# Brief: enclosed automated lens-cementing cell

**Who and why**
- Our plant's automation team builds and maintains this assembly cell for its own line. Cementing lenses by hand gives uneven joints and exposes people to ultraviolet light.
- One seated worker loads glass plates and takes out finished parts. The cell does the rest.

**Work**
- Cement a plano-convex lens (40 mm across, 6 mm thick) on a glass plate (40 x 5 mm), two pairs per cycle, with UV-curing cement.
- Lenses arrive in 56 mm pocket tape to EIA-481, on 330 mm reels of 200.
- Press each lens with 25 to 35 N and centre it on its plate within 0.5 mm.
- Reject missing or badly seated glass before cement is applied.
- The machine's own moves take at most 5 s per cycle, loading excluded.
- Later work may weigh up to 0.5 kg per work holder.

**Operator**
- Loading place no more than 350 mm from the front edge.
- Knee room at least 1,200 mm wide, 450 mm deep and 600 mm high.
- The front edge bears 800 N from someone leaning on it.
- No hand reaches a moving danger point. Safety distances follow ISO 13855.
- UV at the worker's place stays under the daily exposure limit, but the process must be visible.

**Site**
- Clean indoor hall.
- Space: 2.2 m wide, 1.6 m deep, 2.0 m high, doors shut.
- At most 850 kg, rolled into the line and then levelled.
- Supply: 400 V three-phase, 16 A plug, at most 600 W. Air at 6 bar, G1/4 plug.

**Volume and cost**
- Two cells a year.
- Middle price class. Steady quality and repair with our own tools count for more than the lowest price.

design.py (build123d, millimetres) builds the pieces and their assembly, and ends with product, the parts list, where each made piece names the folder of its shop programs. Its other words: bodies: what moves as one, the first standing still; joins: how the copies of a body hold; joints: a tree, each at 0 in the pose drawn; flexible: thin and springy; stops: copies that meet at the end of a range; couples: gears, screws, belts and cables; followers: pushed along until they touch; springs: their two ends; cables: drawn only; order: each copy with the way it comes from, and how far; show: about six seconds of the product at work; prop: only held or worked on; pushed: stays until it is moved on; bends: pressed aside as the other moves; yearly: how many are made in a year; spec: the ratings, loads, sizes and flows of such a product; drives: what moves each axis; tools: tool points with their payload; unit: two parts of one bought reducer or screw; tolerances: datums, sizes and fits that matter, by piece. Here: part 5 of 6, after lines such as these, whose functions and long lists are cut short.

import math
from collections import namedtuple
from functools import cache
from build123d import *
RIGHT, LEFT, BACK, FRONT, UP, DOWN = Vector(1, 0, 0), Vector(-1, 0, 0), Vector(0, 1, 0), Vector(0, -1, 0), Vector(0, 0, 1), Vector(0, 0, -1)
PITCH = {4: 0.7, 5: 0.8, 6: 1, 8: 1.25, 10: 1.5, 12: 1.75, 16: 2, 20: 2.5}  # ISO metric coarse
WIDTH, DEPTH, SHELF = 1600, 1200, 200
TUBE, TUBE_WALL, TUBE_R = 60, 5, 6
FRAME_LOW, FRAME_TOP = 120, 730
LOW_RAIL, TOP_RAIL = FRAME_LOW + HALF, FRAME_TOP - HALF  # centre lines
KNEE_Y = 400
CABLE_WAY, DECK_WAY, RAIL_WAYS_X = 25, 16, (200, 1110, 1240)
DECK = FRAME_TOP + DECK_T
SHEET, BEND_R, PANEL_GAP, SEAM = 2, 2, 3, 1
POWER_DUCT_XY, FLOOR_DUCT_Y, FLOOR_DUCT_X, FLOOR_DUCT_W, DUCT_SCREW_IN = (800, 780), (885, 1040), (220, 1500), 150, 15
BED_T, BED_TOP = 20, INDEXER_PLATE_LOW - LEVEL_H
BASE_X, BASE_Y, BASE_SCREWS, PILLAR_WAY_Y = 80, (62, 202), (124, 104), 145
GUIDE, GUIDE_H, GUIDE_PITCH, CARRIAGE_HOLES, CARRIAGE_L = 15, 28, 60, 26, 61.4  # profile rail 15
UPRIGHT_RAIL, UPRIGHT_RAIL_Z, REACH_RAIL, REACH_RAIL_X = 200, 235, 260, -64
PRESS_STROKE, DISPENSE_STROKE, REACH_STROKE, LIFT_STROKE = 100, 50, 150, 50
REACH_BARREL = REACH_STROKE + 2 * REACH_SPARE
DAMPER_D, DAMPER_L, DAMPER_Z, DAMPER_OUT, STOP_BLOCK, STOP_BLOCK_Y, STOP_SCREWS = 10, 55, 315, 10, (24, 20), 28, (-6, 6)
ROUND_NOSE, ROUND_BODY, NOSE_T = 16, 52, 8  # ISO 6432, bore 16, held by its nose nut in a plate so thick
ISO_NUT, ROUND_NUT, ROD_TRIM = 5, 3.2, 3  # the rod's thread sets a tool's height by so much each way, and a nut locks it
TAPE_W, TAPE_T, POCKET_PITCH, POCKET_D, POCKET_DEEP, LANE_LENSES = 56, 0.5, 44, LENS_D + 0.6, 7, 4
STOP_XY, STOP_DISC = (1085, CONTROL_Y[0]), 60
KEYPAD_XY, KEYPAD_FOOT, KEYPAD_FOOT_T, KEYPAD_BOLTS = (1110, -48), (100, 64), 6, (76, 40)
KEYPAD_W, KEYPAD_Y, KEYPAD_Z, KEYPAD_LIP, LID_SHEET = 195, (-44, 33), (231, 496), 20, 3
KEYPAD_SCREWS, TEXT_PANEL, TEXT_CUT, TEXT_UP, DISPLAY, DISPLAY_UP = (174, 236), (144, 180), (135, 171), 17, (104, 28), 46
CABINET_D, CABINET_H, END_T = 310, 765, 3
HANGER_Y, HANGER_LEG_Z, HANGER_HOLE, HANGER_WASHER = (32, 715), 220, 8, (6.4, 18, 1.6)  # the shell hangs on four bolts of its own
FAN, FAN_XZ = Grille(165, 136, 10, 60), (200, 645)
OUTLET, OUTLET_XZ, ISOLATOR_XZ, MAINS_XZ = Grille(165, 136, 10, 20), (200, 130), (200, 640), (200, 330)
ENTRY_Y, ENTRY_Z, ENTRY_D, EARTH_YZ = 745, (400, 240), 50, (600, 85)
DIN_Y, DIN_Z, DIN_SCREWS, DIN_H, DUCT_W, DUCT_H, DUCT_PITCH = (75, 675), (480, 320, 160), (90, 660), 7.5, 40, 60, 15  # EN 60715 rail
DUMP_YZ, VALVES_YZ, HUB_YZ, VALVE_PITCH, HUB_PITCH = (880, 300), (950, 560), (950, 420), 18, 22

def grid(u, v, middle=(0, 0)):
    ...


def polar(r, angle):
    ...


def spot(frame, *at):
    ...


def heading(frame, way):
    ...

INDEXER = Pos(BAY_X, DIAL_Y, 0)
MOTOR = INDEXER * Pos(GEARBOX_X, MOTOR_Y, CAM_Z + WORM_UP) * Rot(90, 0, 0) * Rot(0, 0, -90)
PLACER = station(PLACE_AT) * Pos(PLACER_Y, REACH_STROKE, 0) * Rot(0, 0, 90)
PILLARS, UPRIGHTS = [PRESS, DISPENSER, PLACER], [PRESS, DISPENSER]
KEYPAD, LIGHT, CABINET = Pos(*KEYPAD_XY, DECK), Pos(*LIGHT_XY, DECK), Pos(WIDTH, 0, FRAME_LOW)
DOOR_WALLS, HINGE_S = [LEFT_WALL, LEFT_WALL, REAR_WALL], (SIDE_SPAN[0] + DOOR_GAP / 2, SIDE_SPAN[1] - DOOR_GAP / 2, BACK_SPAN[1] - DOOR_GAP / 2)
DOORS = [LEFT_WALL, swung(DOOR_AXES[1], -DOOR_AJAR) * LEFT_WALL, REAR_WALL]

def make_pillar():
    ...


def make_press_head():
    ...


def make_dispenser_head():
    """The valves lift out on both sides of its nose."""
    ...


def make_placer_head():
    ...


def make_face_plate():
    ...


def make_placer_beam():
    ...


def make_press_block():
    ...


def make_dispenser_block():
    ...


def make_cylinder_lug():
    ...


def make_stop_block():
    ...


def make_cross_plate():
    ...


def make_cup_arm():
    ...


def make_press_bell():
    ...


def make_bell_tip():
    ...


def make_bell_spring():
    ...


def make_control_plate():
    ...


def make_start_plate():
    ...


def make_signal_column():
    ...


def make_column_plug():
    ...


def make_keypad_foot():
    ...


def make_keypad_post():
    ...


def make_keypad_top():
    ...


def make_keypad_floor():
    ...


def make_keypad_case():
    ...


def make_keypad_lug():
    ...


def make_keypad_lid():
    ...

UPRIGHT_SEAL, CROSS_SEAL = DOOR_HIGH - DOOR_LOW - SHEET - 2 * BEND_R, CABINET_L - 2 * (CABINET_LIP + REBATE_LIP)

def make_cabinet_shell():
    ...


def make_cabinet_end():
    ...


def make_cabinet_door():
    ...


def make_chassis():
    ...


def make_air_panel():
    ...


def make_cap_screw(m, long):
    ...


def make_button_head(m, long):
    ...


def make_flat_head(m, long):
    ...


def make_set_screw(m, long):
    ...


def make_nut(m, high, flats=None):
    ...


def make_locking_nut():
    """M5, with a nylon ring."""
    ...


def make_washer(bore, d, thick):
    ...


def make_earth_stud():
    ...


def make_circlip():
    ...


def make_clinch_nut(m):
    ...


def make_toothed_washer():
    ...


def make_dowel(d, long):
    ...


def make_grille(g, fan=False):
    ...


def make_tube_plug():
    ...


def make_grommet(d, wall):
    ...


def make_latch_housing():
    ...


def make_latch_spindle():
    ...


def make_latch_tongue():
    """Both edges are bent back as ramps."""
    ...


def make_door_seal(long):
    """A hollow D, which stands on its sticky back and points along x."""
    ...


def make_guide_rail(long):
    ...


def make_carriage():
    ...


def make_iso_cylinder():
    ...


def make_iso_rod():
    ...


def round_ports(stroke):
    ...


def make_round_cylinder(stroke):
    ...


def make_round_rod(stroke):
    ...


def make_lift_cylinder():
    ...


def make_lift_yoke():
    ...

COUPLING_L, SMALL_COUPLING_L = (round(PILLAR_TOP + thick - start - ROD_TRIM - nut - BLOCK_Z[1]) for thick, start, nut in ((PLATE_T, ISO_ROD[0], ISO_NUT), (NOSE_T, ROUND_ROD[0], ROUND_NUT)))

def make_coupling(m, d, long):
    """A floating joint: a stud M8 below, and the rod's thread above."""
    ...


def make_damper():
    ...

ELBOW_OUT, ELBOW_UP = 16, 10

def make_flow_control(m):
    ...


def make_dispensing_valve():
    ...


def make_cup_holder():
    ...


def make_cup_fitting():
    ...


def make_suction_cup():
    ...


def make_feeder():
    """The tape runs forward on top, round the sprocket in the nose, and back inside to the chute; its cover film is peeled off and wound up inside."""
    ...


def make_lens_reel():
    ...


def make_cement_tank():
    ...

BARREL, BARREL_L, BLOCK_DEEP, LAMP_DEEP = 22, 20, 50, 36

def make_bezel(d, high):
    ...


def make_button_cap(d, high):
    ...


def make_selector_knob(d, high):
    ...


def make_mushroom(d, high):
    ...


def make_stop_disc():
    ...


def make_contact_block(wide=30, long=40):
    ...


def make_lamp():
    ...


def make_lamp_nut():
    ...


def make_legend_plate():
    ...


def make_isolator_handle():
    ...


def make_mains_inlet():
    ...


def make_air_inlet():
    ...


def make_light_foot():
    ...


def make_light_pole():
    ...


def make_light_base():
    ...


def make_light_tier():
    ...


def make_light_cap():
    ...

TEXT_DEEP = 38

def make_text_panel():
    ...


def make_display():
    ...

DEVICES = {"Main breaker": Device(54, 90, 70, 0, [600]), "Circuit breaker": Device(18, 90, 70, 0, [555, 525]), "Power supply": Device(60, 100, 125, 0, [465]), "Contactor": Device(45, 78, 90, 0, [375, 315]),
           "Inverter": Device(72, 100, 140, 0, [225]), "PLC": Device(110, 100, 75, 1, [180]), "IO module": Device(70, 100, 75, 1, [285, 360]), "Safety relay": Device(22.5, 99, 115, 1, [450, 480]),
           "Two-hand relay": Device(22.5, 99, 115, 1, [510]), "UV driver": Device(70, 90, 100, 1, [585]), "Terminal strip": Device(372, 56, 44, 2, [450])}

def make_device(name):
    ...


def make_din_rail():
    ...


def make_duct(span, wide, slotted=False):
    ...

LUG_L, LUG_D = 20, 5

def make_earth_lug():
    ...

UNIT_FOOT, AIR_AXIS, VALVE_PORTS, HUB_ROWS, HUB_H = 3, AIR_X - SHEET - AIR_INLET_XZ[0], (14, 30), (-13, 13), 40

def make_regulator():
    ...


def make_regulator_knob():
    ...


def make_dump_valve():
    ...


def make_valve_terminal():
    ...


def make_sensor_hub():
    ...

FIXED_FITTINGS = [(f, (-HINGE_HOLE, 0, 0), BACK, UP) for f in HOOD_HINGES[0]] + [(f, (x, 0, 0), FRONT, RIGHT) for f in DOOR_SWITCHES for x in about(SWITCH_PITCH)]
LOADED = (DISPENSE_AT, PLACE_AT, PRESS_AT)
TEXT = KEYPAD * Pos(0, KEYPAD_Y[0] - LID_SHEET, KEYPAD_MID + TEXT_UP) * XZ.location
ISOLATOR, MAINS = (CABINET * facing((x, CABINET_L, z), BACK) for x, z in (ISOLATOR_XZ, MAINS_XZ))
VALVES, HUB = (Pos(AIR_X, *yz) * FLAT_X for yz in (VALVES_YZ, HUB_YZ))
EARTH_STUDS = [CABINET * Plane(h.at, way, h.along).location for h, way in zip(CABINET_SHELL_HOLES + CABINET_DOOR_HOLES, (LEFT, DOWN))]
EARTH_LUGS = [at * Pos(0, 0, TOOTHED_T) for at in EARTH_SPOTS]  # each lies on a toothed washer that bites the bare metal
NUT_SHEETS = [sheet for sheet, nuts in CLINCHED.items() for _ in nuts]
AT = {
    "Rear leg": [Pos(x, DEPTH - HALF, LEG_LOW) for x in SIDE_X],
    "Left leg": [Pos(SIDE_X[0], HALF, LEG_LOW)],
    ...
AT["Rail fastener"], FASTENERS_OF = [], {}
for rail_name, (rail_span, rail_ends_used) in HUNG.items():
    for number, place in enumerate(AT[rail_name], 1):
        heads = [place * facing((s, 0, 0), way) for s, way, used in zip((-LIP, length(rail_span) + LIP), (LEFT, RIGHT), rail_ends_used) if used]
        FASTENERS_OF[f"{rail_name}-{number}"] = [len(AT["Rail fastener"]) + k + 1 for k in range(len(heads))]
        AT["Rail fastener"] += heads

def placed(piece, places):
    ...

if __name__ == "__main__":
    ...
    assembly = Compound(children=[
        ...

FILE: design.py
        *placed(make_pillar(), AT["Pillar"]),  # Pillar
        *placed(make_press_head(), AT["Press head"]),  # Press head
        *placed(make_dispenser_head(), AT["Dispenser head"]),  # Dispenser head
        *placed(make_placer_head(), AT["Placer head"]),  # Placer head
        *placed(make_dowel(8, 32), AT["Pillar dowel"]),  # Pillar dowel
        *placed(make_cap_screw(8, 30), AT["Pillar screw"]),  # Pillar screw
        *placed(make_face_plate(), AT["Face plate"]),  # Face plate
        *placed(make_placer_beam(), AT["Placer beam"]),  # Placer beam
        *placed(make_cap_screw(6, 16), AT["Face plate screw"]),  # Face plate screw
        *placed(make_dowel(6, 20), AT["Face plate dowel"]),  # Face plate dowel
        *placed(make_guide_rail(UPRIGHT_RAIL), AT["Upright rail"]),  # Upright rail
        *placed(make_carriage(), AT["Upright carriage"]),  # Upright carriage
        *placed(make_guide_rail(REACH_RAIL), AT["Reach rail"]),  # Reach rail
        *placed(make_carriage(), AT["Reach carriage"]),  # Reach carriage
        *placed(make_cap_screw(4, 20), AT["Guide screw"]),  # Guide screw
        *placed(make_press_block(), AT["Press block"]),  # Press block
        *placed(make_dispenser_block(), AT["Dispenser block"]),  # Dispenser block
        *placed(make_cap_screw(4, 20), AT["Slide block screw"]),  # Slide block screw
        *placed(make_set_screw(6, 10), AT["Tool screw"]),  # Tool screw
        *placed(make_press_bell(), AT["Press bell"]),  # Press bell
        *placed(make_bell_tip(), AT["Bell tip"]),  # Bell tip
        *placed(make_flat_head(5, 20), AT["Tip screw"]),  # Tip screw
        *placed(make_bell_spring(), AT["Bell spring"]),  # Bell spring
        *placed(make_circlip(), AT["Bell circlip"]),  # Bell circlip
        *placed(make_dispensing_valve(), AT["Dispensing valve"]),  # Dispensing valve
        *placed(make_iso_cylinder(), AT["Press cylinder"]),  # Press cylinder
        *placed(make_iso_rod(), AT["Press rod"]),  # Press rod
        *placed(make_cap_screw(6, 25), AT["Press cylinder screw"]),  # Press cylinder screw
        *placed(make_coupling(10, 24, COUPLING_L), AT["Press coupling"]),  # Press coupling
        *placed(make_nut(10, ISO_NUT), AT["Press rod nut"]),  # Press rod nut
        *placed(make_round_cylinder(DISPENSE_STROKE), AT["Dispenser cylinder"]),  # Dispenser cylinder
        *placed(make_round_rod(DISPENSE_STROKE), AT["Dispenser rod"]),  # Dispenser rod
        *placed(make_round_cylinder(REACH_BARREL), AT["Reach cylinder"]),  # Reach cylinder
        *placed(make_round_rod(REACH_BARREL), AT["Reach rod"]),  # Reach rod
        *placed(make_coupling(6, 16, SMALL_COUPLING_L), AT["Small coupling"]),  # Small coupling
        *placed(make_nut(6, ROUND_NUT), AT["Rod nut"]),  # Rod nut
        *placed(make_nut(ROUND_NOSE, 8), AT["Nose nut"]),  # Nose nut
        *placed(make_cylinder_lug(), AT["Cylinder lug"]),  # Cylinder lug
        *placed(make_cap_screw(6, 20), AT["Lug screw"]),  # Lug screw
        *placed(make_stop_block(), AT["Stop block"]),  # Stop block
        *placed(make_cap_screw(5, 25), AT["Stop block screw"]),  # Stop block screw
        *placed(make_damper(), AT["Damper"]),  # Damper
        *placed(make_nut(DAMPER_D, ISO_NUT), AT["Damper nut"]),  # Damper nut
        *placed(make_cross_plate(), AT["Cross plate"]),  # Cross plate
        *placed(make_cap_screw(4, 12), AT["Cross plate screw"]),  # Cross plate screw
        *placed(make_lift_cylinder(), AT["Lift cylinder"]),  # Lift cylinder
        *placed(make_lift_yoke(), AT["Lift yoke"]),  # Lift yoke
        *placed(make_cap_screw(5, 45), AT["Lift screw"]),  # Lift screw
        *placed(make_cup_arm(), AT["Cup arm"]),  # Cup arm
        *placed(make_cap_screw(5, 20), AT["Cup arm screw"]),  # Cup arm screw
        *placed(make_cup_holder(), AT["Cup holder"]),  # Cup holder
        *placed(make_cup_fitting(), AT["Cup fitting"]),  # Cup fitting
        *placed(make_suction_cup(), AT["Suction cup"]),  # Suction cup
        *placed(make_feeder(), AT["Feeder"]),  # Feeder
        *placed(make_cap_screw(6, 30), AT["Feeder screw"]),  # Feeder screw
        *placed(make_lens_reel(), AT["Lens reel"]),  # Lens reel
        *placed(make_cement_tank(), AT["Cement tank"]),  # Cement tank
        *placed(make_cap_screw(6, 30), AT["Tank screw"]),  # Tank screw
        *placed(make_flow_control(9.73), AT["Large flow control"]),  # Large flow control
        *placed(make_flow_control(5), AT["Flow control"]),  # Flow control
        *placed(make_control_plate(), AT["Control plate"]),  # Control plate
        *placed(make_start_plate(), AT["Start plate"]),  # Start plate
        *placed(make_button_head(4, 12), AT["Control plate screw"]),  # Control plate screw
        *placed(make_bezel(30, 18), AT["Button bezel"]),  # Button bezel
        *placed(make_button_cap(30, 18), AT["Button cap"]),  # Button cap
        *placed(make_bezel(30, 18), AT["Selector bezel"]),  # Selector bezel
        *placed(make_selector_knob(30, 18), AT["Selector knob"]),  # Selector knob
        *placed(make_bezel(40, 24), AT["Start bezel"]),  # Start bezel
        *placed(make_button_cap(40, 24), AT["Start cap"]),  # Start cap
        *placed(make_stop_disc(), AT["Stop disc"]),  # Stop disc
        *placed(make_bezel(30, 18), AT["Stop bezel"]),  # Stop bezel
        *placed(make_mushroom(30, 18), AT["Stop mushroom"]),  # Stop mushroom
        *placed(make_contact_block(), AT["Contact block"]),  # Contact block

        *placed(make_lamp(), AT["Red lamp"]),  # Red lamp
        *placed(make_lamp(), AT["Green lamp"]),  # Green lamp
        *placed(make_lamp_nut(), AT["Lamp nut"]),  # Lamp nut
        *placed(make_legend_plate(), AT["Legend plate"]),  # Legend plate
        *placed(make_signal_column(), AT["Signal column"]),  # Signal column
        *placed(make_column_plug(), AT["Column plug"]),  # Column plug
        *placed(make_button_head(4, 12), AT["Column plug screw"]),  # Column plug screw
        *placed(make_tube_plug(), AT["Tube plug"]),  # Tube plug
        *placed(make_light_foot(), AT["Light foot"]),  # Light foot
        *placed(make_light_pole(), AT["Light pole"]),  # Light pole
        *placed(make_light_base(), AT["Light base"]),  # Light base
        *placed(make_light_tier(), AT["Green tier"]),  # Green tier
        *placed(make_light_tier(), AT["Amber tier"]),  # Amber tier
        *placed(make_light_tier(), AT["Red tier"]),  # Red tier
        *placed(make_light_cap(), AT["Light cap"]),  # Light cap
        *placed(make_button_head(4, 16), AT["Light screw"]),  # Light screw
        *placed(make_keypad_foot(), AT["Keypad foot"]),  # Keypad foot
        *placed(make_keypad_post(), AT["Keypad post"]),  # Keypad post
        *placed(make_keypad_floor(), AT["Keypad floor"]),  # Keypad floor
        *placed(make_keypad_case(), AT["Keypad case"]),  # Keypad case
        *placed(make_keypad_top(), AT["Keypad top"]),  # Keypad top
        *placed(make_keypad_lug(), AT["Keypad lug"]),  # Keypad lug
        *placed(make_keypad_lid(), AT["Keypad lid"]),  # Keypad lid
        *placed(make_button_head(6, 20), AT["Keypad foot screw"]),  # Keypad foot screw
        *placed(make_button_head(4, 8), AT["Keypad lid screw"]),  # Keypad lid screw
        *placed(make_text_panel(), AT["Text panel"]),  # Text panel
        *placed(make_display(), AT["Display"]),  # Display
        *placed(make_cabinet_shell(), AT["Cabinet shell"]),  # Cabinet shell
        *placed(make_cabinet_end(), AT["Cabinet end"]),  # Cabinet end
        *placed(make_cabinet_door(), AT["Cabinet door"]),  # Cabinet door
        *placed(make_chassis(), AT["Chassis"]),  # Chassis
        *placed(make_button_head(5, 10), AT["Cabinet screw"]),  # Cabinet screw
        *placed(make_washer(*HANGER_WASHER), AT["Cabinet washer"]),  # Cabinet washer
        *placed(make_cap_screw(6, 12), AT["Cabinet bolt"]),  # Cabinet bolt
        *placed(make_door_seal(UPRIGHT_SEAL), AT["Upright seal"]),  # Upright seal
        *placed(make_door_seal(CROSS_SEAL), AT["Cross seal"]),  # Cross seal
        *placed(make_grommet(ENTRY_D, SHEET), AT["Cabinet grommet"]),  # Cabinet grommet
        *placed(make_grommet(CABLE_WAY, TUBE_WALL), AT["Rail grommet"]),  # Rail grommet
        *placed(make_grommet(CABLE_WAY, END_T), AT["Keypad grommet"]),  # Keypad grommet
        *placed(make_grommet(CABLE_WAY, SHEET), AT["Air panel grommet"]),  # Air panel grommet
        *placed(make_clinch_nut(5), AT["Clinch nut"]),  # Clinch nut
        *placed(make_clinch_nut(4), AT["Keypad nut"]),  # Keypad nut
        *placed(make_grille(FAN, True), AT["Filter fan"]),  # Filter fan
        *placed(make_grille(OUTLET), AT["Outlet filter"]),  # Outlet filter
        *placed(make_latch_housing(), AT["Latch housing"]),  # Latch housing
        *placed(make_latch_spindle(), AT["Latch spindle"]),  # Latch spindle
        *placed(make_nut(20, 5, 26), AT["Latch nut"]),  # Latch nut
        *placed(make_latch_tongue(), AT["Latch tongue"]),  # Latch tongue
        *placed(make_button_head(4, 8), AT["Tongue screw"]),  # Tongue screw
        *placed(make_isolator_handle(), AT["Isolator handle"]),  # Isolator handle
        *placed(make_contact_block(54, 70), AT["Isolator"]),  # Isolator
        *placed(make_mains_inlet(), AT["Mains inlet"]),  # Mains inlet
        *placed(make_button_head(5, 16), AT["Mains inlet screw"]),  # Mains inlet screw
        *placed(make_locking_nut(), AT["Mains inlet nut"]),  # Mains inlet nut
        *placed(make_din_rail(), AT["DIN rail"]),  # DIN rail
        *placed(make_duct(DIN_Y, DUCT_W, True), AT["Cable duct"]),  # Cable duct
        *placed(make_button_head(5, 8), AT["Chassis screw"]),  # Chassis screw
        *placed(make_earth_lug(), AT["Earth lug"]),  # Earth lug
        *placed(make_toothed_washer(), AT["Earth washer"]),  # Earth washer
        *placed(make_button_head(5, 8), AT["Earth screw"]),  # Earth screw
        *placed(make_earth_stud(), AT["Earth stud"]),  # Earth stud
        *placed(make_locking_nut(), AT["Earth nut"]),  # Earth nut
        *placed(make_device("Main breaker"), AT["Main breaker"]),  # Main breaker
        *placed(make_device("Circuit breaker"), AT["Circuit breaker"]),  # Circuit breaker
        *placed(make_device("Power supply"), AT["Power supply"]),  # Power supply
        *placed(make_device("Contactor"), AT["Contactor"]),  # Contactor
        *placed(make_device("Inverter"), AT["Inverter"]),  # Inverter
        *placed(make_device("PLC"), AT["PLC"]),  # PLC
        *placed(make_device("IO module"), AT["IO module"]),  # IO module
        *placed(make_device("Safety relay"), AT["Safety relay"]),  # Safety relay
        *placed(make_device("Two-hand relay"), AT["Two-hand relay"]),  # Two-hand relay
        *placed(make_device("UV driver"), AT["UV driver"]),  # UV driver
        *placed(make_device("Terminal strip"), AT["Terminal strip"]),  # Terminal strip
        *placed(make_air_panel(), AT["Air panel"]),  # Air panel
        *placed(make_button_head(5, 8), AT["Air panel screw"]),  # Air panel screw
        *placed(make_regulator(), AT["Regulator"]),  # Regulator
        *placed(make_regulator_knob(), AT["Regulator knob"]),  # Regulator knob
        *placed(make_dump_valve(), AT["Dump valve"]),  # Dump valve
        *placed(make_valve_terminal(), AT["Valve terminal"]),  # Valve terminal
        *placed(make_sensor_hub(), AT["Sensor hub"]),  # Sensor hub
        *placed(make_button_head(5, 10), AT["Unit screw"]),  # Unit screw
        *placed(make_air_inlet(), AT["Air inlet"]),  # Air inlet
        *placed(make_nut(16, 8), AT["Air inlet nut"]),  # Air inlet nut
        *placed(make_air_inlet(), AT["Drain outlet"]),  # Drain outlet
        *placed(make_nut(16, 8), AT["Drain nut"]),  # Drain nut
    ])


# ---------------------------------------------------------------- the product

def made(folder, material, finish, threads=()):
    return {"folder": folder, "material": material, "finish": finish, **({"threads": threads} if threads else {})}


def bought(name, finish, material, grams, threads=()):
    return {"bought": name, "finish": finish, "material": material, "grams": grams, **({"threads": threads} if threads else {})}


def thread(is_male, d, start, end, pitch=None):
    return {"male": is_male, "d": d, "pitch": pitch or PITCH[d], "from": list(start), "to": list(end)}


def male(d, start, end, pitch=None):
    return [thread(True, d, (0, 0, start), (0, 0, end), pitch)]


def tapped_threads(holes):
    return [thread(False, h.tap, h.at, h.at + h.along * h.thread, h.pitch) for h in holes if h.tap]


def round_threads(stroke):
    return male(ROUND_NOSE, 0, 17, 1.5) + [thread(False, 5, (0, 10, z), (0, 5, z)) for z in round_ports(stroke)]


ALUMINIUM, LIGHT_GREY, BLACK, BEIGE = "aluminium 6061-T6", "#cdd0d2 paint", "black plastic", "#c4c2ae plastic"
FRAME_STEEL, PANEL_STEEL = ("mild steel S235", LIGHT_GREY), ("steel DC01", LIGHT_GREY)
CABINET_STEEL, KEYPAD_STEEL = ("mild steel S235", "#c6c5bb paint"), ("mild steel S235", "#e6e8e6 paint")
PROFILE, GLAZING = ("aluminium 6063-T6", "anodised aluminium"), ("PC", "#3b2527 plastic")  # the panes are see-through, and tinted this dark against ultraviolet light
MILLED, RUBBER = (ALUMINIUM, "anodised aluminium"), ("black rubber", "rubber EPDM")
SLOT_NUT = bought("slide-in T-slot nut M5 for slot 6", "zinc steel", "mild steel", 6.4, [thread(False, 5, (0, 0, 0.9), (0, 0, -5))])
BARREL_THREAD, LAMP_THREAD = male(BARREL, -BARREL_L, 0, 1.5), male(BARREL, -LAMP_DEEP, 0, 1.5)
RING_THREAD = [thread(False, BARREL, (0, 0, 0), (0, 0, -BARREL_L), 1.5)]
CARRIAGE_THREADS = [thread(False, 4, (x, y, GUIDE_H), (x, y, GUIDE_H - 5)) for x, y in grid(CARRIAGE_HOLES, CARRIAGE_HOLES)]
FOOT_UNIT, CASTOR_UNIT = "ball-jointed machine foot M16 x 125, base 80, 800 kg", "low twin-wheel swivel castor, top plate 100 x 85, 108 high, two nylon wheels 75 x 24, 500 kg"
HINGE_UNIT, LATCH_UNIT = "plastic hinge 60 x 36, 180 degrees", "quarter-turn cabinet latch with square drive"
PENNY_WASHER, SEAL_STRIP = bought("large or penny washer ISO7093 M8, 24 x 2, zinc steel", "zinc steel", "steel", 6.23), "self-adhesive hollow sponge rubber door strip 10 x 14"
INDEXER_UNIT = "cam indexer 220 with fixed hollow centre, 12 stops, 270 degrees modified sine, ground and preloaded, 20 arcsec, 200 N m locked, 700 N m tilt, oiled for life"
CLUTCH_UNIT = "table overload clutch 220 with own bearing and trip disc, backlash-free, one position, set to 60 N m, 700 N m tilt"
GEARBOX_UNIT = "worm gearbox size 40, 30 to 1, hollow shaft 20, for IEC 71 B14"
MOTOR_UNIT = "IEC brake motor 71 B14, 0.25 kW, 1370 rpm, 230/400 V, spring brake 4 N m"
UPRIGHT_GUIDE, REACH_GUIDE = (f"profile rail and carriage 15, standard, {long} long, 11.4 kN" for long in (UPRIGHT_RAIL, REACH_RAIL))
PRESS_UNIT = "ISO air cylinder 32 x 100, cushioned, two end switches, 483 N at 6 bar"
DISPENSER_UNIT, REACH_UNIT = (f"round air cylinder 16 x {stroke}, cushioned, two end switches, 121 N at 6 bar" for stroke in (DISPENSE_STROKE, REACH_BARREL))
LIFT_UNIT = "guided air cylinder 16 x 50, two end switches, 121 N at 6 bar"
BUTTON_UNIT, SELECTOR_UNIT = "industrial push button head 22 mm, flush", "selector switch head 22 mm, 2 positions"
START_UNIT, STOP_UNIT = "guarded start button head 22 mm", "emergency stop head 22 mm, 40 mm mushroom, twist release"
LIGHT_UNIT, TEXT_UNIT = "stack light 70, three tiers, LED 24 V, on a pole 400 with foot", "text operator panel 24 V, 4 x 20 characters, 144 x 180, clip-in"
REGULATOR_UNIT, CUP_UNIT = "filter-regulator G1/4 with gauge and automatic drain, 10 bar", "bellows suction cup 20 mm, 1.5 folds, silicone, M5 male, 11 N"


def copies(name, *numbers):
    return [f"{name}-{n}" for n in numbers or range(1, len(AT[name]) + 1)]


def every(*names):
    return [copy for name in names for copy in copies(name)]


def joined(how, *pairs):
    """Each pair is a copy and the copies that it is joined to."""
    return [[first, other, how] for first, *others in pairs for other in others]


def paired(how, firsts, seconds):
    return [[a, b, how] for a, b in zip(firsts, seconds)]


def xyz(v):
    return [round(c, 6) for c in v]


def put(what, way=UP, travel=100):
    return {"put": [what] if isinstance(what, str) else what, "from": xyz(way), "travel": travel}


def first(what):
    return {"put": [what] if isinstance(what, str) else what}


def driven(name, *numbers, travel=60):
    """Steps that bring copies in along their own z, those with one direction together."""
    ways = {}
    for n in numbers or range(1, len(AT[name]) + 1):
        ways.setdefault(tuple(xyz(heading(AT[name][n - 1], UP))), []).append(f"{name}-{n}")
    return [put(names, way, travel) for way, names in ways.items()]


def singly(name, *numbers, travel=60):
    return [step for n in numbers or range(1, len(AT[name]) + 1) for step in driven(name, n, travel=travel)]


def through_fan(copy, inward):
    """A piece that is handed in through the fan's opening, and then fitted outward."""
    name, number = copy.rsplit("-", 1)
    start, opening = AT[name][int(number) - 1].position, spot(CABINET, FAN_XZ[0], 0, FAN_XZ[1])
    return {"put": [copy], "path": [[-inward, 0, 0], xyz(Vector(opening.X - start.X + inward, 0, opening.Z - start.Z)), [0, -start.Y - 100, 0]]}


def group(name, steps, way=UP, travel=100):
    return [{"group": name, "steps": steps}, put("@" + name, way, travel)]


def slid(nut, number, travel):
    return put(f"{nut}-{number}", heading(AT[nut][number - 1], RIGHT), travel)


def hung(copy, travel, nuts=(), more=()):
    """A rail gets its slot nuts and its fasteners, and is lowered with their heads in the posts' slots."""
    return group(copy.lower(), [first(copy), *[slid(*nut, WIDTH) for nut in nuts], *driven("Rail fastener", *FASTENERS_OF[copy], travel=25), *more], UP, travel)


def door_parts(k):
    """The numbers of a hood door's fittings (two each for hinges, handle and actuator), and its two rails."""
    return [len(FIXED_FITTINGS) + 6 * k + n for n in range(1, 7)], f"Door rail-{k + 1}", f"Door rail-{k + 1 + len(DOORS)}"


def door_body(k):
    fittings, low, high = door_parts(k)
    return (copies("Door stile", 2 * k + 1, 2 * k + 2) + [low, high, f"Door pane-{k + 1}", f"Handle-{k + 1}", f"Door actuator-{k + 1}"] + copies("Rail fastener", *FASTENERS_OF[low], *FASTENERS_OF[high])
            + copies("Moving leaf", 2 * k + 1, 2 * k + 2) + copies("Fitting nut", *fittings) + copies("Fitting screw", *fittings))


def door_steps(k):
    """A hood door, built aside."""
    fittings, low, high = door_parts(k)
    out = heading(DOORS[k], BACK)
    return [first(low), *driven("Rail fastener", *FASTENERS_OF[low], travel=25), put(copies("Door stile", 2 * k + 1, 2 * k + 2), UP, 40), put(f"Door pane-{k + 1}", UP, 760),
            *hung(high, 40, [("Fitting nut", n) for n in fittings[4:]]), *[put(f"Fitting nut-{n}", UP, 760) for n in (fittings[2], fittings[3], *sorted(fittings[:2]))],
            put(f"Handle-{k + 1}", out, 20), put(f"Door actuator-{k + 1}", -out, 20), *driven("Fitting screw", *fittings[2:]),
            *[put([f"Fixed leaf-{n}", f"Moving leaf-{n}"], out, 20) for n in (2 * k + 1, 2 * k + 2)], *driven("Fitting screw", *fittings[:2], travel=15)]


def upright_steps(k, head, cylinder, coupling, block_steps, elbows):
    """The press or the dispenser, built aside."""
    out, four = heading(UPRIGHTS[k], FRONT), range(4 * k + 1, 4 * k + 5)
    return [first(f"Pillar base-{k + 1}"), put(f"Pillar-{k + 1}"), put(head), put(f"Face plate-{k + 1}", out, 80), *driven("Face plate screw", *four), *driven("Face plate dowel", 2 * k + 1, 2 * k + 2),
            put(f"Upright rail-{k + 1}", out, 80), *driven("Guide screw", *four), {"put": [f"Upright carriage-{k + 1}"], "path": [[0, 0, -190], xyz(out * 100)]}, *cylinder, put(coupling, DOWN, 30),
            *group(f"slide block {k + 1}", block_steps, DOWN, 20), *driven("Slide block screw", *four, travel=75), *elbows]


def clinching(sheet):
    return [first(sheet), *driven("Clinch nut", *[n for n, host in enumerate(NUT_SHEETS, 1) if host == sheet], travel=10)]


def bolted(name, *numbers):
    return driven(f"{name} screw", *numbers) + driven(f"{name} nut", *numbers, travel=15)


def earthed(k):
    """Stud, toothed washer, lug and nut on the bare spot of the cabinet's shell or door."""
    inward = heading(EARTH_STUDS[k], UP)
    return [put(f"Earth stud-{k + 1}", -inward, 20), put(f"Earth washer-{k + 3}", inward, 20), put(f"Earth lug-{k + 3}", inward, 20), put(f"Earth nut-{k + 1}", inward, 20)]


ALONG_BEAM, OFF_BEAM = heading(PLACER, RIGHT), heading(PLACER, FRONT)
HOOD_DOORS, PLUNGER_NAMES = ("front door", "rear door", "feeder door"), ("first bell", "second bell")
BODIES = {
    "frame": ["Deck-1"],
    "turret": every("Cam follower", "Output flange", "Flange screw", "Flange dowel", "Clutch hub"),
    "dial": every("Dial", "Clutch ring", "Dial dowel", "Dial screw", "Home target", "Nest base", "Nest bell", "Bell screw", "Glass plate") + copies("Lens", 1, 2),
    "cam": every("Cam shaft", "Barrel cam", "Drive key", "Worm wheel", "Dwell flag", "Flag screw"),
    "rotor": every("Motor rotor", "Worm"),
    "press": every("Press rod", "Press rod nut", "Press coupling", "Press block", "Bell spring") + ["Upright carriage-1"] + copies("Slide block screw", 1, 2, 3, 4),
    **{name: [f"Press bell-{n}", f"Bell circlip-{n}", f"Bell tip-{n}", f"Tip screw-{n}"] for n, name in enumerate(PLUNGER_NAMES, 1)},
    "dispenser": every("Dispenser rod", "Dispenser block", "Dispensing valve", "Tool screw") + ["Small coupling-1", "Rod nut-1", "Upright carriage-2"] + copies("Slide block screw", 5, 6, 7, 8),
    "reach": every("Reach rod", "Reach carriage", "Cross plate", "Cross plate screw", "Lift cylinder", "Lift screw") + ["Small coupling-2", "Rod nut-2"] + copies("Flow control", 5, 6),
    "lift": every("Lift yoke", "Cup arm", "Cup arm screw", "Cup holder", "Cup fitting", "Suction cup"),
    **{name: door_body(k) for k, name in enumerate(HOOD_DOORS)},
    "service door": every("Service pane", "Strike plate", "Catch tag", "Pane fitting screw", "Pane fitting nut") + ["Handle-4"] + copies("Moving leaf", 7, 8),
    "cabinet door": every("Cabinet door", "Latch housing", "Latch nut") + copies("Moving leaf", 9, 10) + copies("Sheet fitting screw", 5, 6) + copies("Sheet fitting nut", 5, 6) + ["Earth stud-2", "Earth lug-4", "Earth washer-4", "Earth nut-2"],
    "latch": every("Latch spindle", "Latch tongue", "Tongue screw"),
}

# Welds are MIG fillets on frame and pillars, and TIG seams on cabinet and keypad case.
# Every screw, nut and coupling on the indexer, the dial, the slides and the feeders is set with medium thread-locker.
JOINS = (
    paired("weld", every("Foot plate"), ["Left leg-1", "Right leg-1", "Rear leg-1", "Rear leg-2"])
    + joined("weld", ["Left low rail-1", "Left leg-1", "Rear leg-1", "Knee rail-1", "Bed rail-1", *copies("Castor plate", 1, 2), *copies("Tab", 1, 3, 5)],
             ["Right low rail-1", "Right leg-1", "Rear leg-2", "Knee rail-1", "Bed rail-1", *copies("Castor plate", 3, 4)],
             ["Left top rail-1", "Left leg-1", "Rear leg-1", "Front rail-1", "Shelf bar-1", "Knee post-1", *copies("Deck pad", 1, 2), *copies("Tab", 2, 4, 6, 7, 8, 9)],
             ["Right top rail-1", "Right leg-1", "Rear leg-2", "Front rail-1", "Shelf bar-1", "Knee post-2", *copies("Deck pad", 3, 4), *copies("Tab", 10, 11, 12)],
             ["Rear rail-1", *every("Rear leg")], ["Rear rail-2", *every("Rear leg"), *copies("Deck pad", 7, 8, 9)], ["Shelf bar-1", *copies("Deck pad", 5, 6)],
             ["Knee rail-1", *every("Knee post"), *copies("Pedestal post", 1, 2)], ["Bed rail-1", *copies("Pedestal post", 3, 4)], ["Bed-1", *every("Pedestal post")],
             ["Cabinet shell-1", *every("Cabinet end")], ["Keypad post-1", "Keypad foot-1", "Keypad floor-1"], ["Keypad case-1", "Keypad floor-1", "Keypad top-1"])
    + paired("weld", every("Keypad lug"), every("Keypad floor", "Keypad top"))
    + paired("weld", every("Pillar"), every("Pillar base")) + paired("weld", every("Pillar"), every("Press head", "Dispenser head", "Placer head"))
    + paired("press", every("Face plate dowel"), copies("Pillar", 1, 1, 2, 2, 3, 3)) + paired("press", every("Tube plug"), every("Signal column"))
    + paired("press", every("Profile cap"), copies("Side eaves", 1, 1, 2, 2))
    + joined("press", ["Output flange-1", "Flange dowel-1"], ["Clutch ring-1", "Dial dowel-1"], ["Centre column-1", "Centre dowel-1"], ["Housing-1", *every("Housing dowel")],
             ["Deck-1", *every("Pillar dowel", "Cable bush")], ["Regulator-1", "Regulator knob-1"])
    + paired("glue", every("Upright seal", "Cross seal"), 2 * every("Cabinet shell") + every("Cabinet end"))
    + paired("press", every("Earth stud"), every("Cabinet shell", "Cabinet door"))
    + paired("press", every("Clinch nut"), NUT_SHEETS) + joined("press", ["Keypad case-1", *every("Keypad nut")])
    + paired("glue", every("Legend plate"), 2 * every("Signal column")) + joined("glue", ["Text panel-1", "Display-1"], ["Service pane-1", "Catch tag-1"]) + paired("snap", every("Bell circlip"), every("Press bell"))
    + joined("snap", ["Left panel-1", "Vent filter-1"], ["Knee panel-1", *every("Knee grille")], ["Cabinet shell-1", "Filter fan-1", "Outlet filter-1"], ["Keypad lid-1", "Text panel-1"])
    + [[copy, f"DIN rail-{device.row + 1}", "snap"] for name, device in DEVICES.items() for copy in copies(name)]
    + paired("rests", every("Side lower pane", "Side upper pane", "Left lower pane", "Left upper pane", "Right lower pane", "Right upper pane", "Rear pane", "Back upper pane"),
             ["Side sill-2", *every("Side rail", "Left sill", "Left rail", "Right sill", "Right rail", "Rear sill", "Back rail")])
    + paired("rests", 2 * every("Bay lower pane") + every("Bay upper pane", "Door pane"), every("Inner sill", "Outer sill") + copies("Bay rail", 1, 2) + copies("Door rail", 1, 2, 3))
    + paired("rests", every("Glass plate"), [f"Nest bell-{2 * k + n}" for k in LOADED for n in (1, 2)])
    + paired("rests", every("Lens"), copies("Glass plate", 5, 6) + [reel for reel in every("Lens reel") for _ in range(LANE_LENSES)]) + paired("rests", every("Lens reel"), every("Feeder")))

ORDER = [
    # the frame is welded and coated
    first("Left low rail-1"), put("Left leg-1", FRONT), put("Rear leg-1", BACK), put(["Knee rail-1", "Bed rail-1", "Rear rail-1"], RIGHT), put("Right low rail-1", RIGHT), put("Right leg-1", FRONT), put("Rear leg-2", BACK),
    put(every("Foot plate", "Castor plate"), DOWN, 30), put(every("Pedestal post")), put("Bed-1"), put(["Left top rail-1", "Right top rail-1"]), put("Rear rail-2"), put(["Front rail-1", *every("Knee post")], UP, 600),
    put("Shelf bar-1", FRONT), put(every("Deck pad")), put(copies("Tab", 1, 2, 3, 4, 5, 6), LEFT), put(every("Tab")[6:]), *driven("Rail grommet", travel=20),
    *[step for n in range(1, 5) for step in group(f"foot {n}", [first([f"Foot stud-{n}", f"Foot base-{n}"]), put(f"Foot nut-{n}", UP, 55)], DOWN, 50)],
    # the drive is built aside on its plate
    put(every("Levelling element")),
    *group("drive", [
        first("Indexer plate-1"),
        *group("indexer", [first(every("Housing", "Centre column", "Cam shaft", "Barrel cam", "Output flange", "Cam follower")), put(every("Housing dowel"), DOWN, 30)], UP, 30), *driven("Housing screw"),
        put("Dwell flag-1", LEFT, 20), *driven("Flag screw"), put("Flag cap-1", LEFT, 40), *driven("Flag cap screw"), put("Proximity switch-1", LEFT, 40), put("Sensor nut-1", LEFT, 50),
        *group("switches", [first("Sensor bracket-1"), put(copies("Proximity switch", 2, 3), DOWN, 60), put(copies("Sensor nut", 2, 3), UP, 50)], UP, 60), *driven("Bracket screw"),
        put("Drive key-1", BACK, 20), put("Gearbox pad-1", RIGHT), put(["Gearbox case-1", "Worm wheel-1", "Worm-1"], RIGHT, 100), *driven("Gearbox screw"),
        put(every("Motor stator", "Motor rotor", "Motor brake", "Motor cowl"), BACK, 50), *driven("Motor bolt", travel=18),
        # the dial's dowel is pressed in before the clutch is mounted, with an anvil under the ring
        put("Flange dowel-1", UP, 30), *group("clutch", [first(["Clutch hub-1", "Clutch ring-1"]), put("Dial dowel-1", UP, 30)], UP, 80), *driven("Flange screw"), put("Centre dowel-1", UP, 30)], UP, 300),
    *driven("Levelling washer"), *driven("Levelling screw", travel=80),
    # air panel and cabinet
    *group("air", [*clinching("Air panel-1"), *driven("Air panel grommet"), put(["Regulator-1", "Regulator knob-1"], LEFT, 120), put("Dump valve-1", LEFT, 120), put(["Valve terminal-1", "Sensor hub-1"], RIGHT), *driven("Unit screw")], RIGHT, 100), *driven("Air panel screw", 1, 3), *driven("Air panel screw", 2, 4),
    *group("cabinet", [first("Cabinet shell-1"), put("Cabinet end-1", DOWN), put("Cabinet end-2"), *earthed(0), put(every("Cabinet grommet"), RIGHT, 20), put("Outlet filter-1", BACK),
                       *driven("Isolator handle"), put("Isolator-1", FRONT, 40), *driven("Mains inlet"), *bolted("Mains inlet")], RIGHT),
    *[step for name in ("Cabinet washer", "Cabinet bolt") for step in ({"put": copies(name, 1, 2), "path": [[30, 0, 0], [0, 100, 0], [CABINET_D, 0, 0]]}, *driven(name, 3, 4, travel=CABINET_D + 20))],
    *group("chassis", [*clinching("Chassis-1"), put(every("DIN rail") + copies("Cable duct", 1, 2) + ["Earth washer-1"], RIGHT), *driven("Chassis screw", travel=70), *driven("Earth lug", 1), *driven("Earth screw", 1), put(every(*DEVICES), RIGHT, 80)], RIGHT, 320), *driven("Cabinet screw"),
    put("Earth washer-2"), *driven("Earth lug", 2), *driven("Earth screw", 2),
    # deck, dial and stations; the drive is levelled until the dial runs within 0.1 of its height over the deck
    # at a trial build before coating, each pillar is set to a nest and its face plate or beam square to the dial, and their dowel holes are reamed through both pieces
    *group("deck", [first("Deck-1"), put(every("Cable bush"), DOWN, 40)]), *singly("Deck washer", travel=100), *singly("Deck screw", travel=100),
    *group("dial", [first("Dial-1"), *driven("Home target")]), *driven("Dial screw"), put(every("Nest base")), put(every("Nest bell")), *driven("Bell screw", travel=120), put(every("Glass plate")), put(copies("Lens", 1, 2)),
    *group("centre", [first("Centre plate-1"), put(every("Probe post", "Column plug", "Tack bracket")), *driven("Probe post screw"), put("Groove cover-1", DOWN, 20), *driven("Groove cover screw"),
                      put(every("Probe arm")), *driven("Probe arm screw"), put(every("Presence sensor", "Inspection sensor")), *driven("UV head", travel=100)], UP, 250),
    *driven("Centre plate screw"), put(every("Pillar dowel")),
    *group("press", upright_steps(0, "Press head-1", [put(["Press cylinder-1", "Press rod-1"], UP, 60), *driven("Press cylinder screw"), put("Press rod nut-1", DOWN, 30)], "Press coupling-1",
                                  [first("Press block-1"), put(every("Bell spring"), DOWN, 30), put(every("Press bell"), DOWN, 80), put(every("Bell circlip"), UP, 20), put(every("Bell tip"), DOWN, 20), *driven("Tip screw")], driven("Large flow control"))),
    *group("dispenser", upright_steps(1, "Dispenser head-1", [put(["Dispenser cylinder-1", "Dispenser rod-1"], UP, 60), *driven("Nose nut", 1, travel=40), put("Rod nut-1", DOWN, 30)], "Small coupling-1",
                                      [first("Dispenser block-1"), put(every("Dispensing valve"), UP, 160), *driven("Tool screw")], driven("Flow control", 1, 2))),
    # the hood's sills, since the feeders' chutes lie over one of them
    *[step for copy in every("Side sill", "Left sill", "Right sill", "Inner sill", "Outer sill") for step in hung(copy, 40)],
    *hung("Rear sill-1", 40, more=[put("Mullion-1"), *driven("Mullion screw", 1)]), *driven("Sill screw"),
    put(every("Feeder", "Cement tank")), *driven("Feeder screw"), *driven("Tank screw"), put(every("Lens reel"), UP, 200), put(every("Lens")[2:]),
    *group("placer", [first("Pillar base-3"), put("Pillar-3"), put("Placer head-1"), put("Placer beam-1", OFF_BEAM), *driven("Face plate screw", 9, 10, 11, 12), *driven("Face plate dowel", 5, 6),
                      put("Reach rail-1", OFF_BEAM), *driven("Guide screw", 9, 10, 11, 12, 13),
                      put("Reach carriage-1", -ALONG_BEAM, 240), put("Cylinder lug-1", ALONG_BEAM), *driven("Lug screw"), put(["Reach cylinder-1", "Reach rod-1"], ALONG_BEAM, 60), *driven("Nose nut", 2, travel=40),
                      put("Rod nut-2", -ALONG_BEAM, 30), put("Small coupling-2", -ALONG_BEAM, 30), put("Cross plate-1", -ALONG_BEAM, 20), *driven("Cross plate screw"), put(["Lift cylinder-1", "Lift yoke-1"], OFF_BEAM), *driven("Lift screw"), put("Cup arm-1", DOWN, 20), *driven("Cup arm screw"),
                      put(every("Cup holder"), DOWN, 20), *[put([f"Cup fitting-{n}", f"Suction cup-{n}"], DOWN, 20) for n in (1, 2)], *driven("Flow control", 3, 4, 5, 6),
                      *[step for n in (1, 2) for step in group(f"stop {n}", [first(f"Stop block-{n}"), *driven("Damper", n), *driven("Damper nut", n)], UP, 60)], *driven("Stop block screw")]),
    *driven("Pillar screw", *range(1, 9)), {"put": copies("Pillar screw", 9, 10, 11, 12), "path": [[0, 0, 60], xyz(OFF_BEAM * -40), [0, 0, 400]]},
    # the hood: posts, then panes and rails from above
    put(every("Corner post", "Wedge post", "Inner jamb", "Outer jamb") + ["Apex stile-1"], UP, 60), put(every("Front stile") + ["Apex stile-2"], UP, 60), *hung("Lintel-1", 40), *hung("Lintel-2", 40),
    *hung("Back rail-1", 260, [("Fitting nut", 11), ("Fitting nut", 12)], [put("Door switch-3", FRONT, 20), *driven("Fitting screw", 11, 12)]),
    put(every("Side lower pane", "Left lower pane", "Right lower pane", "Bay lower pane", "Rear pane"), UP, 1000), put(copies("Fitting nut", 1, 3, 5), UP, 1000), put(copies("Fitting nut", 2, 4, 6), UP, 300),
    *hung("Side rail-1", 260, [("Fitting nut", n) for n in range(7, 11)], [put(copies("Door switch", 1, 2), RIGHT, 20), *driven("Fitting screw", *range(7, 11))]), *[step for copy in ["Side rail-2", "Left rail-1", "Right rail-1", "Bay rail-1", "Bay rail-2"] for step in hung(copy, 260)],
    put(every("Side upper pane", "Left upper pane", "Right upper pane", "Bay upper pane", "Back upper pane"), UP, 220),
    *[step for copy, nut in (("Left eaves-1", 7), ("Right eaves-1", 8), ("Bay rail-3", 9), ("Bay rail-4", 10)) for step in hung(copy, 40, [("Roof nut", nut)])],
    *[step for copy, nuts in (("Rear eaves-1", (5, 6)), ("Side eaves-1", (1, 2)), ("Side eaves-2", (3, 4))) for step in group(copy.lower(), [first(copy), *[slid("Roof nut", n, WIDTH) for n in nuts]], UP, 40)],
    *driven("Mullion screw", 2), *driven("Eaves screw"), *driven("Profile cap"), put("Roof-1"), *driven("Roof screw"),
    *[step for k, name in enumerate(HOOD_DOORS) for step in group(name, door_steps(k), heading(DOOR_WALLS[k], BACK), 80)], *driven("Fitting screw", *range(1, 7), travel=15),
    # the operator's controls
    *[step for n in (1, 2) for step in ({"group": f"signal {n}", "steps": [first(f"Signal column-{n}"), put([f"Red lamp-{n}", f"Green lamp-{n}"], FRONT, 50),
                                                           {"put": [f"Lamp nut-{n}"], "path": [[0, 38, 0], [0, 0, 80]]}, {"put": [f"Lamp nut-{n + 2}"], "path": [[0, 38, 0], [0, 0, -200]]}, put(f"Tube plug-{n}", UP, 20)]},
                                        {"put": [f"@signal {n}"], "path": [[0, 0, 100], [0, -500, 0]]})],  # in under the roof, and over the loading nest
    *driven("Column plug screw", travel=14), put(every("Legend plate"), FRONT, 20),
    *group("controls", [first("Control plate-1"), put("Stop disc-1"), *[put([f"{a}-{n}", f"{b}-{n}"]) for a, b in (("Button bezel", "Button cap"), ("Selector bezel", "Selector knob"), ("Stop bezel", "Stop mushroom")) for n in range(1, len(AT[a]) + 1)],
                        put("Red lamp-3"), put(every("Contact block")[:-2] + ["Lamp nut-5"], DOWN, 50)]),
    *[step for n in (1, 2) for step in group(f"start {n}", [first(f"Start plate-{n}"), put([f"Start bezel-{n}", f"Start cap-{n}"]), put(every("Contact block")[n - 3], DOWN, 40)])], *driven("Control plate screw"),
    put(every("Light foot", "Light pole", "Light base", "Green tier", "Amber tier", "Red tier", "Light cap")), *singly("Light screw"),
    *group("keypad", [first("Keypad foot-1"), put("Keypad post-1"), put("Keypad floor-1"), *group("case", [first("Keypad case-1"), *driven("Keypad nut", travel=10)]), put("Keypad top-1"), put(every("Keypad lug"), FRONT, 20), *driven("Keypad grommet")]), *singly("Keypad foot screw", travel=120),
    put("Keypad lid-1", FRONT), *driven("Keypad lid screw"), put(["Text panel-1", "Display-1"], FRONT),
    # skins and their doors
    {"put": ["Ceiling-1"], "path": [[0, 0, -5], [0, -620, 0]]}, *driven("Ceiling screw"), *group("knee panel", clinching("Knee panel-1"), FRONT, 20), *driven("Knee panel screw"), put(every("Knee grille"), FRONT, 30), put("Indexer guard-1", FRONT, 80), *driven("Guard screw"),
    put(every("Knee cheek"), FRONT, KNEE_Y), *driven("Cheek screw"),
    *group("floor", [*clinching("Floor panel-1"), put(every("Floor duct") + ["Cable duct-3"]), *driven("Floor duct screw", travel=70), *driven("Drain outlet"), *driven("Drain nut", travel=30)], DOWN, 70), *driven("Floor screw", travel=15),
    *[put([f"Castor fork-{n}", f"Castor wheel-{2 * n - 1}", f"Castor wheel-{2 * n}"], DOWN, 20) for n in range(1, 5)], *driven("Castor bolt", travel=14),
    *group("left panel", [first("Left panel-1"), put("Vent filter-1", LEFT), put("Magnet catch-1", RIGHT), *driven("Catch screw"),
                          *group("service door", [first("Service pane-1"), put("Strike plate-1", RIGHT), put("Catch tag-1", RIGHT), put("Handle-4", LEFT), *[put([f"Fixed leaf-{n}", f"Moving leaf-{n}"], LEFT) for n in (7, 8)], *bolted("Pane fitting")], LEFT),
                          *bolted("Sheet fitting", 1, 2)], LEFT),
    *driven("Left panel screw"), *group("rear panel", [first("Rear panel-1"), *driven("Air inlet"), *driven("Air inlet nut", travel=30)], BACK), put("Right panel-1", RIGHT), *driven("Rear panel screw"),
    put(every("Upright seal"), RIGHT, 30), put(every("Cross seal"), RIGHT, 40),
    *group("cabinet door", [first("Cabinet door-1"), *earthed(1), put(["Latch housing-1", "Latch spindle-1"], RIGHT), *driven("Latch nut"), *[put([f"Fixed leaf-{n}", f"Moving leaf-{n}"], RIGHT) for n in (9, 10)], *bolted("Sheet fitting", 5, 6)], RIGHT),
    *bolted("Sheet fitting", 3, 4), through_fan("Latch tongue-1", 20), through_fan("Tongue screw-1", 20), put("Filter fan-1", FRONT),
]


GREY_LEAD, DARK_LEAD, BLUE_WIRE, EARTH_WIRE, MOTOR_LEAD, HOSE = "grey plastic", "black rubber", "#1c3f94 plastic", "#7fae2c plastic", "#d8701c plastic", "#2f8fd8 plastic"
NEUTRAL_WIRE = "#7db8e8 plastic"
CEMENT_HOSE = BLACK  # light-tight
BEND, DUCT_LOW, DUCT_OVER = 3.6, FRAME_LOW + 10, FRAME_LOW + 100  # bend radius in diameters; heights in and over a floor duct
POWER_DUCT, SIGNAL_DUCT, AIR_DUCT = (POWER_DUCT_XY[1], DUCT_W), *[(y, FLOOR_DUCT_W) for y in FLOOR_DUCT_Y]
FILLED = {duct: 4 for duct in (POWER_DUCT, SIGNAL_DUCT, AIR_DUCT)}  # how much of each duct's width is taken
ENTRY_SEATS = [[(y, z) for z in (0, -10, 10) for y in (-13.5, -4.5, 4.5, 13.5)] for _ in ENTRY_Z]  # the free places in each grommet
CABLES = []


def rounded(d, corners, body):
    """The points and directions along a line whose corners are bent round."""
    corners = [Vector(p) for p in corners]
    ways = [(b - a).normalized() for a, b in zip(corners, corners[1:])]
    points = [(corners[0], ways[0])]
    for corner, before, after in zip(corners[1:], ways, ways[1:]):
        half = math.acos(min(before.dot(after), 1)) / 2
        if half > 0.005:
            reach = max(BEND * d * math.tan(half), d)
            middle = corner + (after - before).normalized() * reach * math.tan(half / 2)
            points += [(corner - before * reach, before), (middle, (before + after).normalized()), (corner + after * reach, after)]
    return [[body, xyz(p), xyz(way)] for p, way in points + [(corners[-1], ways[-1])]]


def cable(d, finish, *corners, moving=()):
    """moving: a body and the corners on it, from which a free loop leads to the fixed ones."""
    CABLES.append({"d": d, "finish": finish, "through": (rounded(d, moving[1], moving[0]) if moving else []) + rounded(d, corners, "frame")})


def spots(frame, *points):
    return [spot(frame, *p) for p in points]


def ducted(d, finish, duct, start, end, moving=()):
    """A line that drops from its start into a lane of its own in a floor duct, and rises to its end."""
    y = duct[0] - duct[1] / 2 + FILLED[duct] + d / 2
    FILLED[duct] += d + 0.4
    down, up = Vector(start[-1]).X, Vector(end[0]).X
    cable(d, finish, *start, (down, y, DUCT_OVER), (down, y, DUCT_LOW), (up, y, DUCT_LOW), (up, y, DUCT_OVER), *end, moving=moving)


def terminal(name, number, side, x, slots=0):
    """A point on the upper (1) or lower (-1) side of a device, so many duct slots from its middle."""
    device = DEVICES[name]
    return spot(CABINET, x, device.y[number - 1] + slots * DUCT_PITCH, DIN_Z[device.row] + side * device.high / 2)


def duct_level(end):
    return min((FRAME_LOW + z for z in ENTRY_Z), key=lambda z: abs(z - end.Z))


def wire(d, finish, start, end, z=None):
    """Joins two terminals inside the cabinet, by the duct between them or by a loop at the height z."""
    z = z or duct_level(start)
    corners = [(start.X, start.Y, z), (end.X, end.Y, z)] if abs(end.Y - start.Y) > d else []
    cable(d, finish, start, *corners, end)


def to_cabinet(end):
    """The way through a grommet and along its duct to a terminal."""
    level_z = duct_level(end)
    k = ENTRY_Z.index(level_z - FRAME_LOW)
    y, z = ENTRY_SEATS[k].pop(0)
    entry, start = Vector(end.X, ENTRY_Y + y, level_z + z), WIDTH - 160 - 9 * len(ENTRY_SEATS[k]) - 110 * k
    return [Vector(start, entry.Y, entry.Z), entry, Vector(end.X, DIN_Y[1] + 15, entry.Z), Vector(end.X, DIN_Y[1] - 15, level_z), Vector(end.X, end.Y, level_z), end]


def to_hub(socket):
    column, row = divmod(socket, 2)
    x, y = (column - 3.5) * HUB_PITCH, HUB_ROWS[row]
    return spots(HUB, (x, y, HUB_H + 60 + 7 * socket), (x, y, HUB_H))


def to_valve(valve, port):
    x, z, over = (valve - 3.5) * VALVE_PITCH, VALVE_PORTS[port], 85 - 15 * port
    return spots(VALVES, (x, over, 225 + 14 * valve + 7 * port), (x, over, z), (x, 30, z))


def down_pillar(frame, seat, top):
    """From a height over a pillar down through it and the deck; seat: one of the places round its way."""
    x, y = polar(12, 36 * seat)
    return spots(frame, (x, PILLAR_WAY_Y + y, top), (x, PILLAR_WAY_Y + y, -130 - 6 * seat))


def outlet(elbow_at, ahead):
    return spots(elbow_at, (ELBOW_OUT, 0, ELBOW_UP), (ELBOW_OUT + ahead, 0, ELBOW_UP))


def down_column(r, angle, top):
    return spots(INDEXER, (*polar(r, angle), top), (*polar(r, angle), BED_TOP - 100))


def under_shelf(d, finish, start, way_x, lane, end):
    """From the shelf through the front rail, and over the knee room's ceiling to the cabinet."""
    rest = to_cabinet(end)
    x, y = rest[0].X, 120 + 10 * lane
    slant = max(2 * BEND * d - abs(x - way_x), 0)  # a side step that is too short for two square bends runs aslant
    cable(d, finish, *start, (way_x, -25, TOP_RAIL), (way_x, y, TOP_RAIL), (x, y + slant, TOP_RAIL), (x, rest[0].Y, TOP_RAIL), *rest)


def contact(xy, way, ahead=0):
    """A point beside a contact block, or that far from it."""
    return Vector(*xy, DECK - 42) + way * (ahead + (15 if way.X else 20))


# Supply rails
#   400 V, 3 phases, 16 A: inlet, isolator, main breaker, two contactors in series, inverter (1.2 A); 1.5 mm2
#   230 V, 6 A: main breaker, circuit breaker 1, power supply; neutral: inlet, terminal strip, power supply
#   24 V, 10 A: power supply, circuit breaker 2, PLC and terminal strip; the loads take 6 A at most
#   0 V: power supply, terminal strip, where it is bridged to earth, and from there a core in each load's lead
#   24 V, guarded, 2 A: terminal strip, safety relay 1, and from there the UV driver, the hub's outputs and the two-hand relay
#   air, 6 bar: inlet, filter-regulator, dump valve, valve terminal. Without power or air each cylinder's pushing side is vented; a piloted check valve
#     in the lifting line keeps press, dispenser and lift from sinking, and lets a hand raise them
#   cement, 0.6 bar: the tank's own regulator drives 0.04 ml/s through hose and needle, so that a dosing valve gives its 25 microlitres in 0.6 s
#   earth: inlet, terminal strip, and from there power supply, inverter and a lug each on chassis, frame, cabinet and cabinet door; the motor's is in its lead
# Safety circuit, all in two channels
#   emergency stop: safety relay 1; the hood's three door switches and the service door's catch, in series: safety relay 2, in relay 1's input. Relay 1 cuts the guarded 24 V and the dump valve at once,
#     and both contactors after 0.5 s
#   start buttons: the two-hand relay. It feeds the inverter's safe stop input and the supply zone of the four slide valves, and reports to the PLC:
#     dial and slides move only while both hands are on the buttons. Let go, the inverter ramps down in 115 ms, then takes off the torque and closes the brake;
#     mains, air, vacuum and the cure stay on while the operator loads
# Loads and inputs
#   motor (0.8 A, 1.2 A peak) and brake (0.1 A): the inverter's motor and safe brake outputs, by two leads in the power duct
#   dwell, home, clutch, height, inspection and cylinder switches, lamp columns and feeders (0.6 A each): the hub, whose trunk goes to the PLC
#   valves (14 coils) and two vacuum switches: the terminal's own bus node, by a second trunk
#   buttons, selectors, fault lamp and stack light: IO module 2, with its commons on the terminal strip; text panel: the PLC's port
#   four UV heads (0.7 A each): the UV driver, timed by IO module 1; fan (0.2 A): the power supply
# The needles stay up over a nest in which the height sensors found anything but one seated glass; a tape's end, a cup without a lens or a tripped clutch halts the cycle.
MAINS_LINE, ISOLATED = spot(ISOLATOR, 0, 0, -SHEET - BLOCK_DEEP) + DOWN * 18, spot(ISOLATOR, 0, 0, -SHEET - BLOCK_DEEP) + UP * 18

MAINS_BACK, BREAKER_TOP, FAN_BACK, FAN_FEED = spot(MAINS, 0, 0, -14), terminal("Main breaker", 1, 1, 55), spot(CABINET, FAN_XZ[0], FAN.deep, FAN_XZ[1]), terminal("Power supply", 1, 1, 100)
OVER_ROW, EARTH_ROW = FRAME_LOW + DIN_Z[0] + 85, FRAME_LOW + EARTH_YZ[1]
cable(9, DARK_LEAD, MAINS_BACK + UP * 5, MAINS_BACK + UP * 5 + FRONT * 100, MAINS_LINE + FRONT * 62, MAINS_LINE)
cable(9, DARK_LEAD, ISOLATED, (ISOLATED.X, BREAKER_TOP.Y, ISOLATED.Z), (BREAKER_TOP.X, BREAKER_TOP.Y, ISOLATED.Z), BREAKER_TOP)
wire(6, DARK_LEAD, terminal("Main breaker", 1, -1, 73), terminal("Contactor", 1, -1, 73))
wire(6, DARK_LEAD, terminal("Contactor", 1, 1, 73), terminal("Contactor", 2, 1, 73), OVER_ROW)
wire(6, DARK_LEAD, terminal("Contactor", 2, -1, 73), terminal("Inverter", 1, -1, 73, 1))
wire(4, DARK_LEAD, terminal("Main breaker", 1, -1, 66), terminal("Circuit breaker", 1, -1, 66))
wire(4, DARK_LEAD, terminal("Circuit breaker", 1, 1, 50), terminal("Power supply", 1, 1, 50, 1), OVER_ROW)
wire(4, BLUE_WIRE, terminal("Power supply", 1, 1, 65, -1), terminal("Circuit breaker", 2, 1, 65), OVER_ROW)
wire(4, BLUE_WIRE, terminal("Circuit breaker", 2, -1, 66), terminal("PLC", 1, 1, 66, 3))
wire(4, BLUE_WIRE, terminal("PLC", 1, -1, 38, 2), terminal("Terminal strip", 1, 1, 38, -11))
wire(4, GREY_LEAD, terminal("PLC", 1, -1, 72, 3), terminal("IO module", 1, -1, 72, -1))
wire(4, GREY_LEAD, terminal("IO module", 1, -1, 72, 1), terminal("IO module", 2, -1, 72, -1))
wire(4, GREY_LEAD, terminal("PLC", 1, 1, 78, -2), terminal("Inverter", 1, -1, 78, -2))
wire(6, BLUE_WIRE, terminal("IO module", 2, -1, 38, -2), terminal("Terminal strip", 1, 1, 38, -4))
wire(4, GREY_LEAD, terminal("IO module", 1, 1, 78, 2), terminal("UV driver", 1, 1, 78))
wire(4, BLUE_WIRE, terminal("Terminal strip", 1, 1, 38), terminal("Safety relay", 1, -1, 38))
wire(4, BLUE_WIRE, terminal("Terminal strip", 1, 1, 38, 2), terminal("Safety relay", 2, -1, 38))
wire(4, BLUE_WIRE, terminal("Safety relay", 1, -1, 46), terminal("UV driver", 1, -1, 46))
wire(4, BLUE_WIRE, terminal("Terminal strip", 1, 1, 38, 10), terminal("UV driver", 1, -1, 38, 1))
wire(4, BLUE_WIRE, terminal("IO module", 2, -1, 78, 2), terminal("Safety relay", 1, -1, 78))
wire(4, BLUE_WIRE, terminal("Safety relay", 1, 1, 83), terminal("Safety relay", 2, 1, 83))
wire(4, BLUE_WIRE, terminal("Safety relay", 1, -1, 83), terminal("Two-hand relay", 1, -1, 83))
wire(4, BLUE_WIRE, terminal("Two-hand relay", 1, 1, 42), terminal("Inverter", 1, -1, 42, 2))
wire(4, GREY_LEAD, terminal("Two-hand relay", 1, -1, 60), terminal("PLC", 1, -1, 60))
wire(4, BLUE_WIRE, terminal("Safety relay", 1, 1, 36), terminal("Contactor", 1, -1, 36, 1))
wire(4, BLUE_WIRE, terminal("Contactor", 1, 1, 45), terminal("Contactor", 2, 1, 45), OVER_ROW - 15)
cable(4, GREY_LEAD, FAN_BACK, (FAN_BACK.X, FAN_FEED.Y, FAN_BACK.Z), (FAN_FEED.X, FAN_FEED.Y, FAN_BACK.Z), FAN_FEED)
EARTH_IN, EARTH_OUT, CHASSIS_LUG = terminal("Terminal strip", 1, -1, 50, 11), terminal("Terminal strip", 1, -1, 40, 4), spot(EARTH_LUGS[0], LUG_L, 0, LUG_D / 2)
cable(4, EARTH_WIRE, MAINS_BACK + DOWN * 8, (MAINS_BACK.X, EARTH_IN.Y, MAINS_BACK.Z - 8), (MAINS_BACK.X, EARTH_IN.Y, EARTH_ROW + 15), (EARTH_IN.X, EARTH_IN.Y, EARTH_ROW + 15), EARTH_IN)
cable(4, EARTH_WIRE, CHASSIS_LUG, CHASSIS_LUG + FRONT * 15, (EARTH_OUT.X, EARTH_OUT.Y + 25, EARTH_ROW), (EARTH_OUT.X, EARTH_OUT.Y, EARTH_ROW), EARTH_OUT)
SHELL_LUG, DOOR_LUG = (spot(lug, LUG_L, 0, LUG_D / 2) for lug in EARTH_LUGS[2:])
SHELL_EARTH, DOOR_EARTH, STRAP = terminal("Terminal strip", 1, -1, 55, 8), terminal("Terminal strip", 1, -1, 55, 6), DOOR_LUG + Vector(-70, -40, -30)
cable(4, EARTH_WIRE, SHELL_LUG, SHELL_LUG + LEFT * 150, (SHELL_LUG.X - 150, SHELL_LUG.Y, EARTH_ROW - 20), (SHELL_LUG.X - 150, SHELL_EARTH.Y, EARTH_ROW - 20), (SHELL_EARTH.X, SHELL_EARTH.Y, EARTH_ROW - 20), SHELL_EARTH)
cable(4, EARTH_WIRE, STRAP, STRAP + UP * 60, (STRAP.X, DOOR_EARTH.Y, STRAP.Z + 60), (STRAP.X, DOOR_EARTH.Y, EARTH_ROW - 30), (DOOR_EARTH.X, DOOR_EARTH.Y, EARTH_ROW - 30), DOOR_EARTH,
      moving=("cabinet door", [DOOR_LUG, DOOR_LUG + DOWN * 30]))
wire(4, EARTH_WIRE, terminal("Power supply", 1, -1, 50, 1), terminal("Terminal strip", 1, 1, 50, 6))
wire(4, EARTH_WIRE, terminal("Inverter", 1, -1, 47, 1), terminal("Terminal strip", 1, 1, 47, -3))
NEUTRAL_PIN, NEUTRAL_IN = MAINS_BACK + LEFT * 13, terminal("Terminal strip", 1, -1, 55, -1)
cable(4, NEUTRAL_WIRE, NEUTRAL_PIN, (NEUTRAL_PIN.X, NEUTRAL_IN.Y, NEUTRAL_PIN.Z), (NEUTRAL_PIN.X, NEUTRAL_IN.Y, EARTH_ROW), (NEUTRAL_IN.X, NEUTRAL_IN.Y, EARTH_ROW), NEUTRAL_IN)
wire(4, NEUTRAL_WIRE, terminal("Power supply", 1, -1, 55), terminal("Terminal strip", 1, 1, 55, -1))
wire(4, BLUE_WIRE, terminal("Power supply", 1, -1, 47, -1), terminal("Terminal strip", 1, 1, 47, -2))

# Motor and brake
for k, (d, x, slots) in enumerate(((7, 52, 0), (5, 60, -1))):
    ducted(d, MOTOR_LEAD, POWER_DUCT, spots(MOTOR, (38, 100 - 20 * k, -85), (120, 100 - 20 * k, -85)), to_cabinet(terminal("Inverter", 1, -1, x, slots)))

# The shelf
PANEL_PORT = spot(TEXT, 0, 0.2 - TEXT_CUT[1] / 2, 9 - TEXT_DEEP)
under_shelf(5, GREY_LEAD, [PANEL_PORT, PANEL_PORT + DOWN * 15, spot(KEYPAD, 0, 0, KEYPAD_Z[0] + 15), (*KEYPAD_XY, TOP_RAIL)], RAIL_WAYS_X[1], 0, terminal("PLC", 1, 1, 45))
under_shelf(4, GREY_LEAD, [contact(STOP_XY, BACK), contact(STOP_XY, BACK, 20)], RAIL_WAYS_X[1] - 7, 1, terminal("Safety relay", 1, -1, 66))
